Subject: Perforated metal floor panel for cold aisles

Hello,

We fit out and run computer rooms with raised access floors. In front of the racks we need a loose-laid perforated metal panel that lets cooled air up from the floor void and still carries people and equipment trolleys. We expect to take 3,000 a year. It should be a mid-priced product.

It replaces a closed panel in a 600 mm grid. The walking face must lie 40 mm above the pedestal heads, flush with its neighbours within 0.5 mm. The heads are 90 mm across, some round and some square, centred on the grid corners. Each is shared by four panels. Their conductive gaskets have locating lugs about 4 mm thick along the grid lines. Stringers lie no higher than the heads and carry no panel.

Each panel should pass at least 1,300 m³/h with 25 Pa in the void. Nothing 20 mm across may drop through. We adjust the air at the cooling units, so the panel needs no control of its own.

It must carry 3 kN on a 25 mm square anywhere, sagging no more than 2.5 mm and keeping no more than 0.5 mm of set, and 6 kN without collapse. A loaded castor near an edge must not tip it. Resistance from walking face to pedestal should be 100 kilohm to 1 gigaohm. Nothing may shed metal whiskers into the air.

One technician with lifting hooks must be able to swap it while the racks run, without undoing anything or moving a neighbour. It should find its place if lowered 4 mm off. We would like 16 kg or less. From 18 kg our rules demand handles.

The maker is a steel fabricator. Its milling machine cannot reach across a whole panel, though its router can. We may change the pattern of openings between orders, so please avoid expensive dedicated tooling.

Regards,
Data centre fit-out team

# The design

**What the floor asks for**

Air wants openings and the point load wants steel, while the mass limit stops us from simply adding more of it. The hard cases are:

- 3 kN on a 25 mm square, landing wholly on one narrow web between openings.
- The same load at the centre and at mid-edge, where the frame bends most.
- A castor close to an edge, which tries to tip a panel held only by its weight.

**1. A slotted deck on a tube frame**

A plain plate is the simplest panel. With the openings chosen below, an 8 mm plate, taken as a beam between the seats, sags 3,000 x 568³ / (48 x 210,000 x 17,800) = 3 mm. A 9 mm plate already weighs 18.5 kg, over the handle limit.

A thin sheet on many ribs is the other extreme. In 2 mm steel, a web of the width and grade used here carries 3 kN over only about 25 mm. The ribs would have to run under the openings and block the air.

So the deck is 5 mm S700MC, a high-strength steel. It bridges open bays between S355 tubes that lie only under solid strips.

**2. Slots sized by air, castors and web strength**

There are six columns at 91 mm pitch. Each has 12 full slots and a short one at each end, 84 in all. A full slot is 88 x 15 mm, so a 20 mm ball cannot pass.

- Open area: 72 x 12.7 cm² plus 12 x 4.9 cm² gives about 974 cm², or 27% of the tile.
- Flow at 25 Pa: 0.65 x 0.0974 m² x √(2 x 25 / 1.2) = 0.41 m³/s, or 1,470 m³/h.

The slots lie at 47 degrees, so a wheel rolling along either grid direction crosses them instead of running along one. The price is a longer web: 73 mm between slot-end centres, against 50 mm for straight slots in the same column width.

The webs are 13.6 mm wide. Treated as a beam built in at both ends, a web under 6 kN sees 6,000 N x 73 mm / 8 = 55 N·m. Its full plastic moment is 13.6 x 5² / 4 x 700 = 60 N·m. In S355 it would be 30 N·m, and the web would form hinges at 3.3 kN; S700MC costs more but lifts that to 6.5 kN. At 4 mm thick the moment falls to 38 N·m and the web fails, so 5 mm stays. Four wider columns would stretch the web to about 140 mm and drop its capacity to 3.4 kN.

**3. Tubes that bend with the deck**

Five inner tubes, 25 x 20 x 1.8 mm, lie under the 26.2 mm solid strips and cover no slot. With its strip of deck as top flange, one tube taking all 3 kN at mid-span reaches about 340 MPa, against a yield of 355. In practice the deck shares the load with the neighbouring tubes.

They butt on the front and back edge tubes, which are 30 mm high. An inner tube's underside is 20 mm below the deck and so meets the flat of the edge tube's side, clear of its lower corner radius.

Four edge tubes, 30 x 20 x 1.8 mm, stand just outside the slot field. The feet bear 284 mm either side of mid-edge, so 3 kN there gives 426 N·m. With the deck's border as flange, that is 426 N·m / 1,810 mm³ = 235 MPa. The tubes' undersides are 2.9 mm above the seats, clear of heads and stringers.

**4. Feet right out at the corners**

The frame is set back 13.8 mm from the panel's edge. If the feet were set back with it, with the same lean, a load on the very edge would tip the panel at about 2.5 kN. The feet therefore stand at the deck's corners, where their seats reach to 4.7 mm from the edge. There it takes 167 N x 295 / 4.7, about 10 kN.

Each foot is a stub of 40 x 40 x 4 mm square tube, leaning in 8 degrees from both edges. Over its height that gives 4.6 mm of lead-in, so the panel centres itself, and the seats pass between the gasket lugs.

The inner half of each seat is relieved by 1 mm. What bears is an L along the grid lines, wholly on even a round head. This also keeps the reaction near the panel's edge when the gasket is soft.

**5. A walking face that conducts**

The face is 2 mm antistatic PVC, bonded all over with conductive adhesive. It sits 0.5 mm behind every steel edge, slots included, so that nothing can peel it. Charge passes through the adhesive, conductive powder paint and welds to the seats and gaskets. Paint, not zinc plating, protects the steel, because zinc can grow whiskers.

**6. Fit in the grid**

The panel is 599.6 mm square, which leaves 0.4 mm for cutting tolerance and paint. Seats are milled 37.9 mm below the deck's upper face. Adhesive (0.1 mm) and facing (2 mm) make 40 mm.

**Making 3,000 a year**

- **Top sheet:** laser-cut, so the pattern can change between orders without a press die. Slots and webs are wider than the plate is thick, and the short slots have 2.5 mm corners.
- **Edge and inner tubes:** sawn from rectangular tube. Two 5 mm holes in each underside vent the welds and drain the wash.
- **Feet:** sawn 1.5 mm long with two parallel slanted cuts, then milled after welding.
- **Weldment:** MAG-welded in a jig, pressed flat, and milled on the router with all four seats in one set-up. It is then washed and powder-coated.
- **Facing:** cut in one stroke by a steel-rule die. A new pattern needs a new die, but a cheap one.
- **Bought in:** plate, tube, PVC sheet, adhesive and powder. There are no screws or moving parts.

**Assembly, upside down first**

1. Lay the top sheet face down in the jig and stand the four feet against its corner stops.
2. Slide in three edge tubes from the sides. The leaning feet prevent them from being lowered in.
3. Lay the five inner tubes on the solid strips, then close the frame with the back edge tube.
4. Weld the tube ends and feet. Stitch-weld the deck to the tubes from the middle outward.
5. Press flat, mill the seats, wash, paint and bake.
6. Turn over and bond the facing, located by two pins in the slots. PVC must not go through the oven.

**Check against the brief**

| Target | Verdict |
|---|---|
| 600 mm grid | Met: 599.6 mm, about 599.8 painted |
| 40 mm, flush within 0.5 mm | To be tested for flatness after welding; 40.0 mm nominal, about 40.2 with paint |
| 90 mm heads, lugs | Met: seats wholly on the head, 4.9 mm inside the grid lines |
| 1,300 m³/h at 25 Pa | Met by calculation: 1,470 |
| Stops a 20 mm object | Met: 15 mm slots |
| 3 kN: 2.5 mm sag, 0.5 mm set | To be tested; sag estimated at 1.7 mm at worst |
| 6 kN without collapse | To be tested: 6.5 kN on a web by the beam sum, but an inner tube cannot carry 6 kN without its neighbours |
| No tipping | Met for 3 kN centred 4 mm from the edge: 36 N·m against 47 from the panel's weight, even with the reaction at the seats' centroids |
| 100 kilohm to 1 gigaohm | To be tested |
| No whiskers | Met: no zinc |
| One-person swap | Met: hooks go through the slots, and nothing is undone |
| Finds its place from 4 mm off | Met: 4.6 mm of lead-in |
| 16 kg wished | Missed: 17.0 kg, about 17.4 with weld, paint and glue |
| Under 18 kg | Not yet shown: about 17.4 kg, but a deck 0.3 mm over thickness adds 0.6 kg and reaches the limit; the plate order must cap its thickness |
| Mid-priced | Not costed |

The web is the weak spot. By the plain beam sum it starts to yield at about 4.3 kN and forms hinges at 6.5 kN, but the stitch welds may soften its ends. Beyond that it relies on the surrounding deck and on the web hanging between its ends. The first samples must hold 6 kN there, and over the middle of an inner tube, which cannot carry that without its neighbours. Their share must be worked out before release; if it is too small, the inner tubes need a stronger steel, as a thicker wall could take the panel to 18 kg.

Tipping is also close if a wheel's load acts on the very edge over a soft gasket: about 3.0 kN. That must be tried on the buyer's own gaskets. The extra mass is the price of long slots over open bays. The buyer must be asked whether about 17.4 kg will do in place of 16.

design.py (build123d, millimetres) builds the pieces and their assembly, and ends with product, the parts list, where each made piece names the folder of its shop programs. Its other words: bodies: what moves as one, the first standing still; joins: how the copies of a body hold; order: each copy with the way it comes from, and how far; part_of: the larger machine; carries: the load of its use; yearly: how many are made in a year; spec: the ratings, loads, sizes and flows of such a product; tools: tool points with their payload.

FILE: design.py
"""Slotted ventilation panel for a raised floor: a PVC-faced steel sheet on a welded tube frame."""
from math import atan, cos, degrees, radians, sqrt, tan

from build123d import *


MODULE, HEIGHT = 600, 40  # the height is that of closed panels
PANEL = MODULE - 0.4  # play to the neighbours, for cutting tolerance and paint
CORNER_R = 2  # for the fitter's hands
SHEET_T, FACING_T = 5, 2  # the sheet alone bridges the open bays and the overhang
GLUE_T = 0.1  # the adhesive
FACING_INSET = 0.5  # behind every steel edge, slots too, where nothing can peel it
DECK = HEIGHT - FACING_T - GLUE_T - SHEET_T  # underside of the sheet

# Slot field, centred, so that the panel lies either way round
COLUMNS, COLUMN_PITCH = 6, 91
ROWS, ROW_PITCH = 12, 42  # full slots; one more at each end is cut short by the border
SLOT_L, SLOT_W, SLOT_ANGLE = 88, 15, -47
FIELD = 532  # border to border, and the inside of the frame
SHORT_SLOT_R = SHEET_T / 2  # corners of the short slots, where a sharp one would crack

# Feet: stubs of square tube right out at the sheet's corners, so that no wheel on an edge tips the panel.
# They are flush with both edges at the top, and lean in to guide the panel between its neighbours
FOOT, FOOT_WALL, LEAN = 40, 4, 8
RELIEF = 1  # of the inner half, so that the seat is an L along the grid lines
SLOPE = tan(radians(LEAN))
LEAD_IN = DECK * SLOPE
FOOT_TILT = Location((0, 0, 0), (-1, 1, 0), degrees(atan(sqrt(2) * SLOPE)))
FOOT_ROOM = FOOT / cos(radians(LEAN)) + 0.3  # in plan, where the slanted cut is a little out of square
FOOT_PITCH = PANEL - FOOT_ROOM  # under the sheet

# Frame: one tube under each solid strip and each border, set back from the edge
EDGE_W, EDGE_H = 20, 30
INNER_W, INNER_H = 25, 20  # wide, to hold the webs' ends, and low, to butt on the edge tube's flat
WALL = 1.8  # a third of the sheet at least, for the welds; outer corner radius is twice the wall
WELD_GAP = 0.15  # at each end of a tube, for the saw's scatter
EDGE_L = FOOT_PITCH - FOOT_ROOM - 2 * WELD_GAP  # along its top
INNER_L = FIELD - 2 * WELD_GAP
VENT_D, VENT_PITCH = 5, 440  # two in each underside vent the welds and drain the wash

STEEL, PAINT = "structural steel S355", "#c8c8c8 paint"
SHEET_STEEL = "structural steel S700MC"  # in S355 the webs between the slots would fail well short of 6 kN
RATED_LOAD, INDENTER = 3000, 25  # N on a steel cube of that side


def slotted_square(inset=0):
    """The plan that the top sheet and the facing share, with all its edges moved back by inset."""
    side = PANEL - 2 * inset
    with BuildSketch() as slots:
        with GridLocations(COLUMN_PITCH, ROW_PITCH, COLUMNS, ROWS + 2):
            SlotOverall(SLOT_L + 2 * inset, SLOT_W + 2 * inset, rotation=SLOT_ANGLE)
        Rectangle(side, FIELD + 2 * inset, mode=Mode.INTERSECT)
        by_y = slots.vertices().group_by(Axis.Y)
        fillet(by_y[0] + by_y[-1], SHORT_SLOT_R + inset)
    with BuildSketch() as plan:
        RectangleRounded(side, side, CORNER_R)
        add(slots.sketch, mode=Mode.SUBTRACT)
    return plan.sketch


def vented_tube(length, width, height):
    """Rectangular tube along x, about its own axis."""
    with BuildPart() as tube:
        with BuildSketch(Plane.YZ):
            RectangleRounded(width, height, 2 * WALL)
            offset(amount=-WALL, mode=Mode.SUBTRACT)
        extrude(amount=length / 2, both=True)
        with BuildSketch(Plane.XY.offset(-height / 2)):
            with GridLocations(VENT_PITCH, 0, 2, 1):
                Circle(VENT_D / 2)
        extrude(amount=WALL, mode=Mode.SUBTRACT)
    return tube.part


def make_facing():
    """Antistatic PVC walking face."""
    with BuildPart() as facing:
        add(slotted_square(FACING_INSET))
        extrude(amount=FACING_T)
    return facing.part


def make_top_sheet():
    """Steel deck, and the top flange of every tube."""
    with BuildPart() as sheet:
        add(slotted_square())
        extrude(amount=SHEET_T)
    return sheet.part


def make_edge_tube():
    """One side of the frame, its ends bevelled to the lean of the feet."""
    with BuildPart() as tube:
        add(vented_tube(EDGE_L, EDGE_W, EDGE_H))
        with BuildSketch(Plane.XZ):
            Trapezoid(EDGE_L, EDGE_H, 90 - LEAN, rotation=180)
        extrude(amount=EDGE_W / 2, both=True, mode=Mode.INTERSECT)
    return tube.part


def make_inner_tube():
    """Joist between the front and back edge tubes."""
    return vented_tube(INNER_L, INNER_W, INNER_H)


def make_corner_foot():
    """The back right foot, hanging from z = 0. It seats on a quarter of a 90 mm pedestal head, round or square,
    and its outer faces lie between the locating lugs of the head's gasket."""
    with BuildPart() as foot:
        with BuildSketch(FOOT_TILT):
            RectangleRounded(FOOT, FOOT, 2 * FOOT_WALL)
            offset(amount=-FOOT_WALL, mode=Mode.SUBTRACT)
        extrude(amount=DECK + FOOT, both=True)
        seat = Plane(origin=(-LEAD_IN, -LEAD_IN, -DECK))
        split(bisect_by=Plane.XY, keep=Keep.BOTTOM)
        split(bisect_by=seat, keep=Keep.TOP)
        with BuildSketch(seat):
            Rectangle(2 * FOOT, FOOT, rotation=-45, align=(Align.CENTER, Align.MAX))
        extrude(amount=RELIEF, mode=Mode.SUBTRACT)
    return foot.part


if __name__ == "__main__":
    edge_tube, inner_tube, foot = make_edge_tube(), make_inner_tube(), make_corner_foot()
    sides = [Rot(Z=turn) for turn in (0, 90, 180, 270)]
    strips = GridLocations(COLUMN_PITCH, 0, COLUMNS - 1, 1)
    assembly = Compound(children=[
        *[side * Pos(0, (FIELD + EDGE_W) / 2, DECK - EDGE_H / 2) * edge_tube for side in sides],  # Edge tube
        *[strip * Pos(Z=DECK - INNER_H / 2) * Rot(Z=90) * inner_tube for strip in strips],  # Inner tube
        *[side * Pos(FOOT_PITCH / 2, FOOT_PITCH / 2, DECK) * foot for side in sides],  # Corner foot
        Pos(Z=DECK) * make_top_sheet(),  # Top sheet-1
        Pos(Z=HEIGHT - FACING_T) * make_facing(),  # Facing-1
    ])


def copies(piece, count):
    return [f"{piece}-{n + 1}" for n in range(count)]


EDGES = copies("Edge tube", 4)  # back, left, front, right
FEET = copies("Corner foot", 4)  # from the back right corner, the same way round
INNERS = copies("Inner tube", COLUMNS - 1)  # left to right
UP, DOWN, BACK, LEFT, FRONT, RIGHT = [0, 0, 1], [0, 0, -1], [0, 1, 0], [-1, 0, 0], [0, -1, 0], [1, 0, 0]

product = {
    "name": "Slotted raised-floor ventilation panel",
    "yearly": 3000,
    "part_of": "raised access floor",
    "pieces": {
        "Edge tube": {"folder": "edge_tube", "material": STEEL, "finish": PAINT},
        "Inner tube": {"folder": "inner_tube", "material": STEEL, "finish": PAINT},
        "Corner foot": {"folder": "corner_foot", "material": STEEL, "finish": PAINT},
        "Top sheet": {"folder": "top_sheet", "material": SHEET_STEEL, "finish": PAINT},
        "Facing": {"folder": "facing", "material": "PVC", "finish": "#d0d0d0 plastic"},  # an antistatic grade
    },
    "bodies": {"panel": [*EDGES, *INNERS, *FEET, "Top sheet-1", "Facing-1"]},
    "joins": [  # all welds are MAG
        *[[foot, to, "weld"] for n, foot in enumerate(FEET) for to in (EDGES[n - 1], EDGES[n], "Top sheet-1")],
        *[[inner, edge, "weld"] for inner in INNERS for edge in EDGES[::2]],
        *[["Top sheet-1", tube, "weld"] for tube in EDGES + INNERS],  # on both sides, 20 long, at every second web
        ["Facing-1", "Top sheet-1", "glue"],  # conductive flooring adhesive; two pins in the slots place it
    ],
    "order": [
        {"put": ["Top sheet-1"]},  # face down in a jig, whose corner stops place the feet too
        {"put": FEET, "from": DOWN, "travel": HEIGHT},
        *[{"put": [edge], "from": way, "travel": FOOT} for edge, way in zip(EDGES[1:], (LEFT, FRONT, RIGHT))],
        {"put": INNERS, "from": DOWN, "travel": HEIGHT},
        {"put": EDGES[:1], "from": BACK, "travel": FOOT},  # closes on the inner tubes, and takes up their scatter
        {"put": ["Facing-1"], "from": UP, "travel": HEIGHT},  # once the seats are milled and the weldment is painted
    ],
    "carries": [{"on": ["Facing-1"], "newtons": RATED_LOAD}],
    "spec": {
        "size": [MODULE, MODULE, HEIGHT],
        "grams": 17000,  # under the 18 kg from which it would need handles
        "loads": [  # at the centre, and at the middle of an edge
            {"on": "Facing-1", "newtons": RATED_LOAD, "way": DOWN, "at": [0, y, HEIGHT]}
            for y in (0, (INDENTER - PANEL) / 2)
        ],
        "mates": [["Top sheet-1", "raised floor grid 600"], ["Corner foot-1", "pedestal head 90"]],
        "swap": {"pull": UP, "grip": "Top sheet-1", "tools": True},  # two hooks, through the slots and under a web
        "air": {"in": DOWN, "watts": 6000, "rise": 12},  # the rack's heat that 420 l/s at about 25 Pa carries off
        "flows": [{"of": "air", "bar": 0.00025, "in": [COLUMN_PITCH / 2, ROW_PITCH / 2, DECK - INNER_H + 1],
                   "out": [COLUMN_PITCH / 2, ROW_PITCH / 2, HEIGHT - 1]}],
    },
}
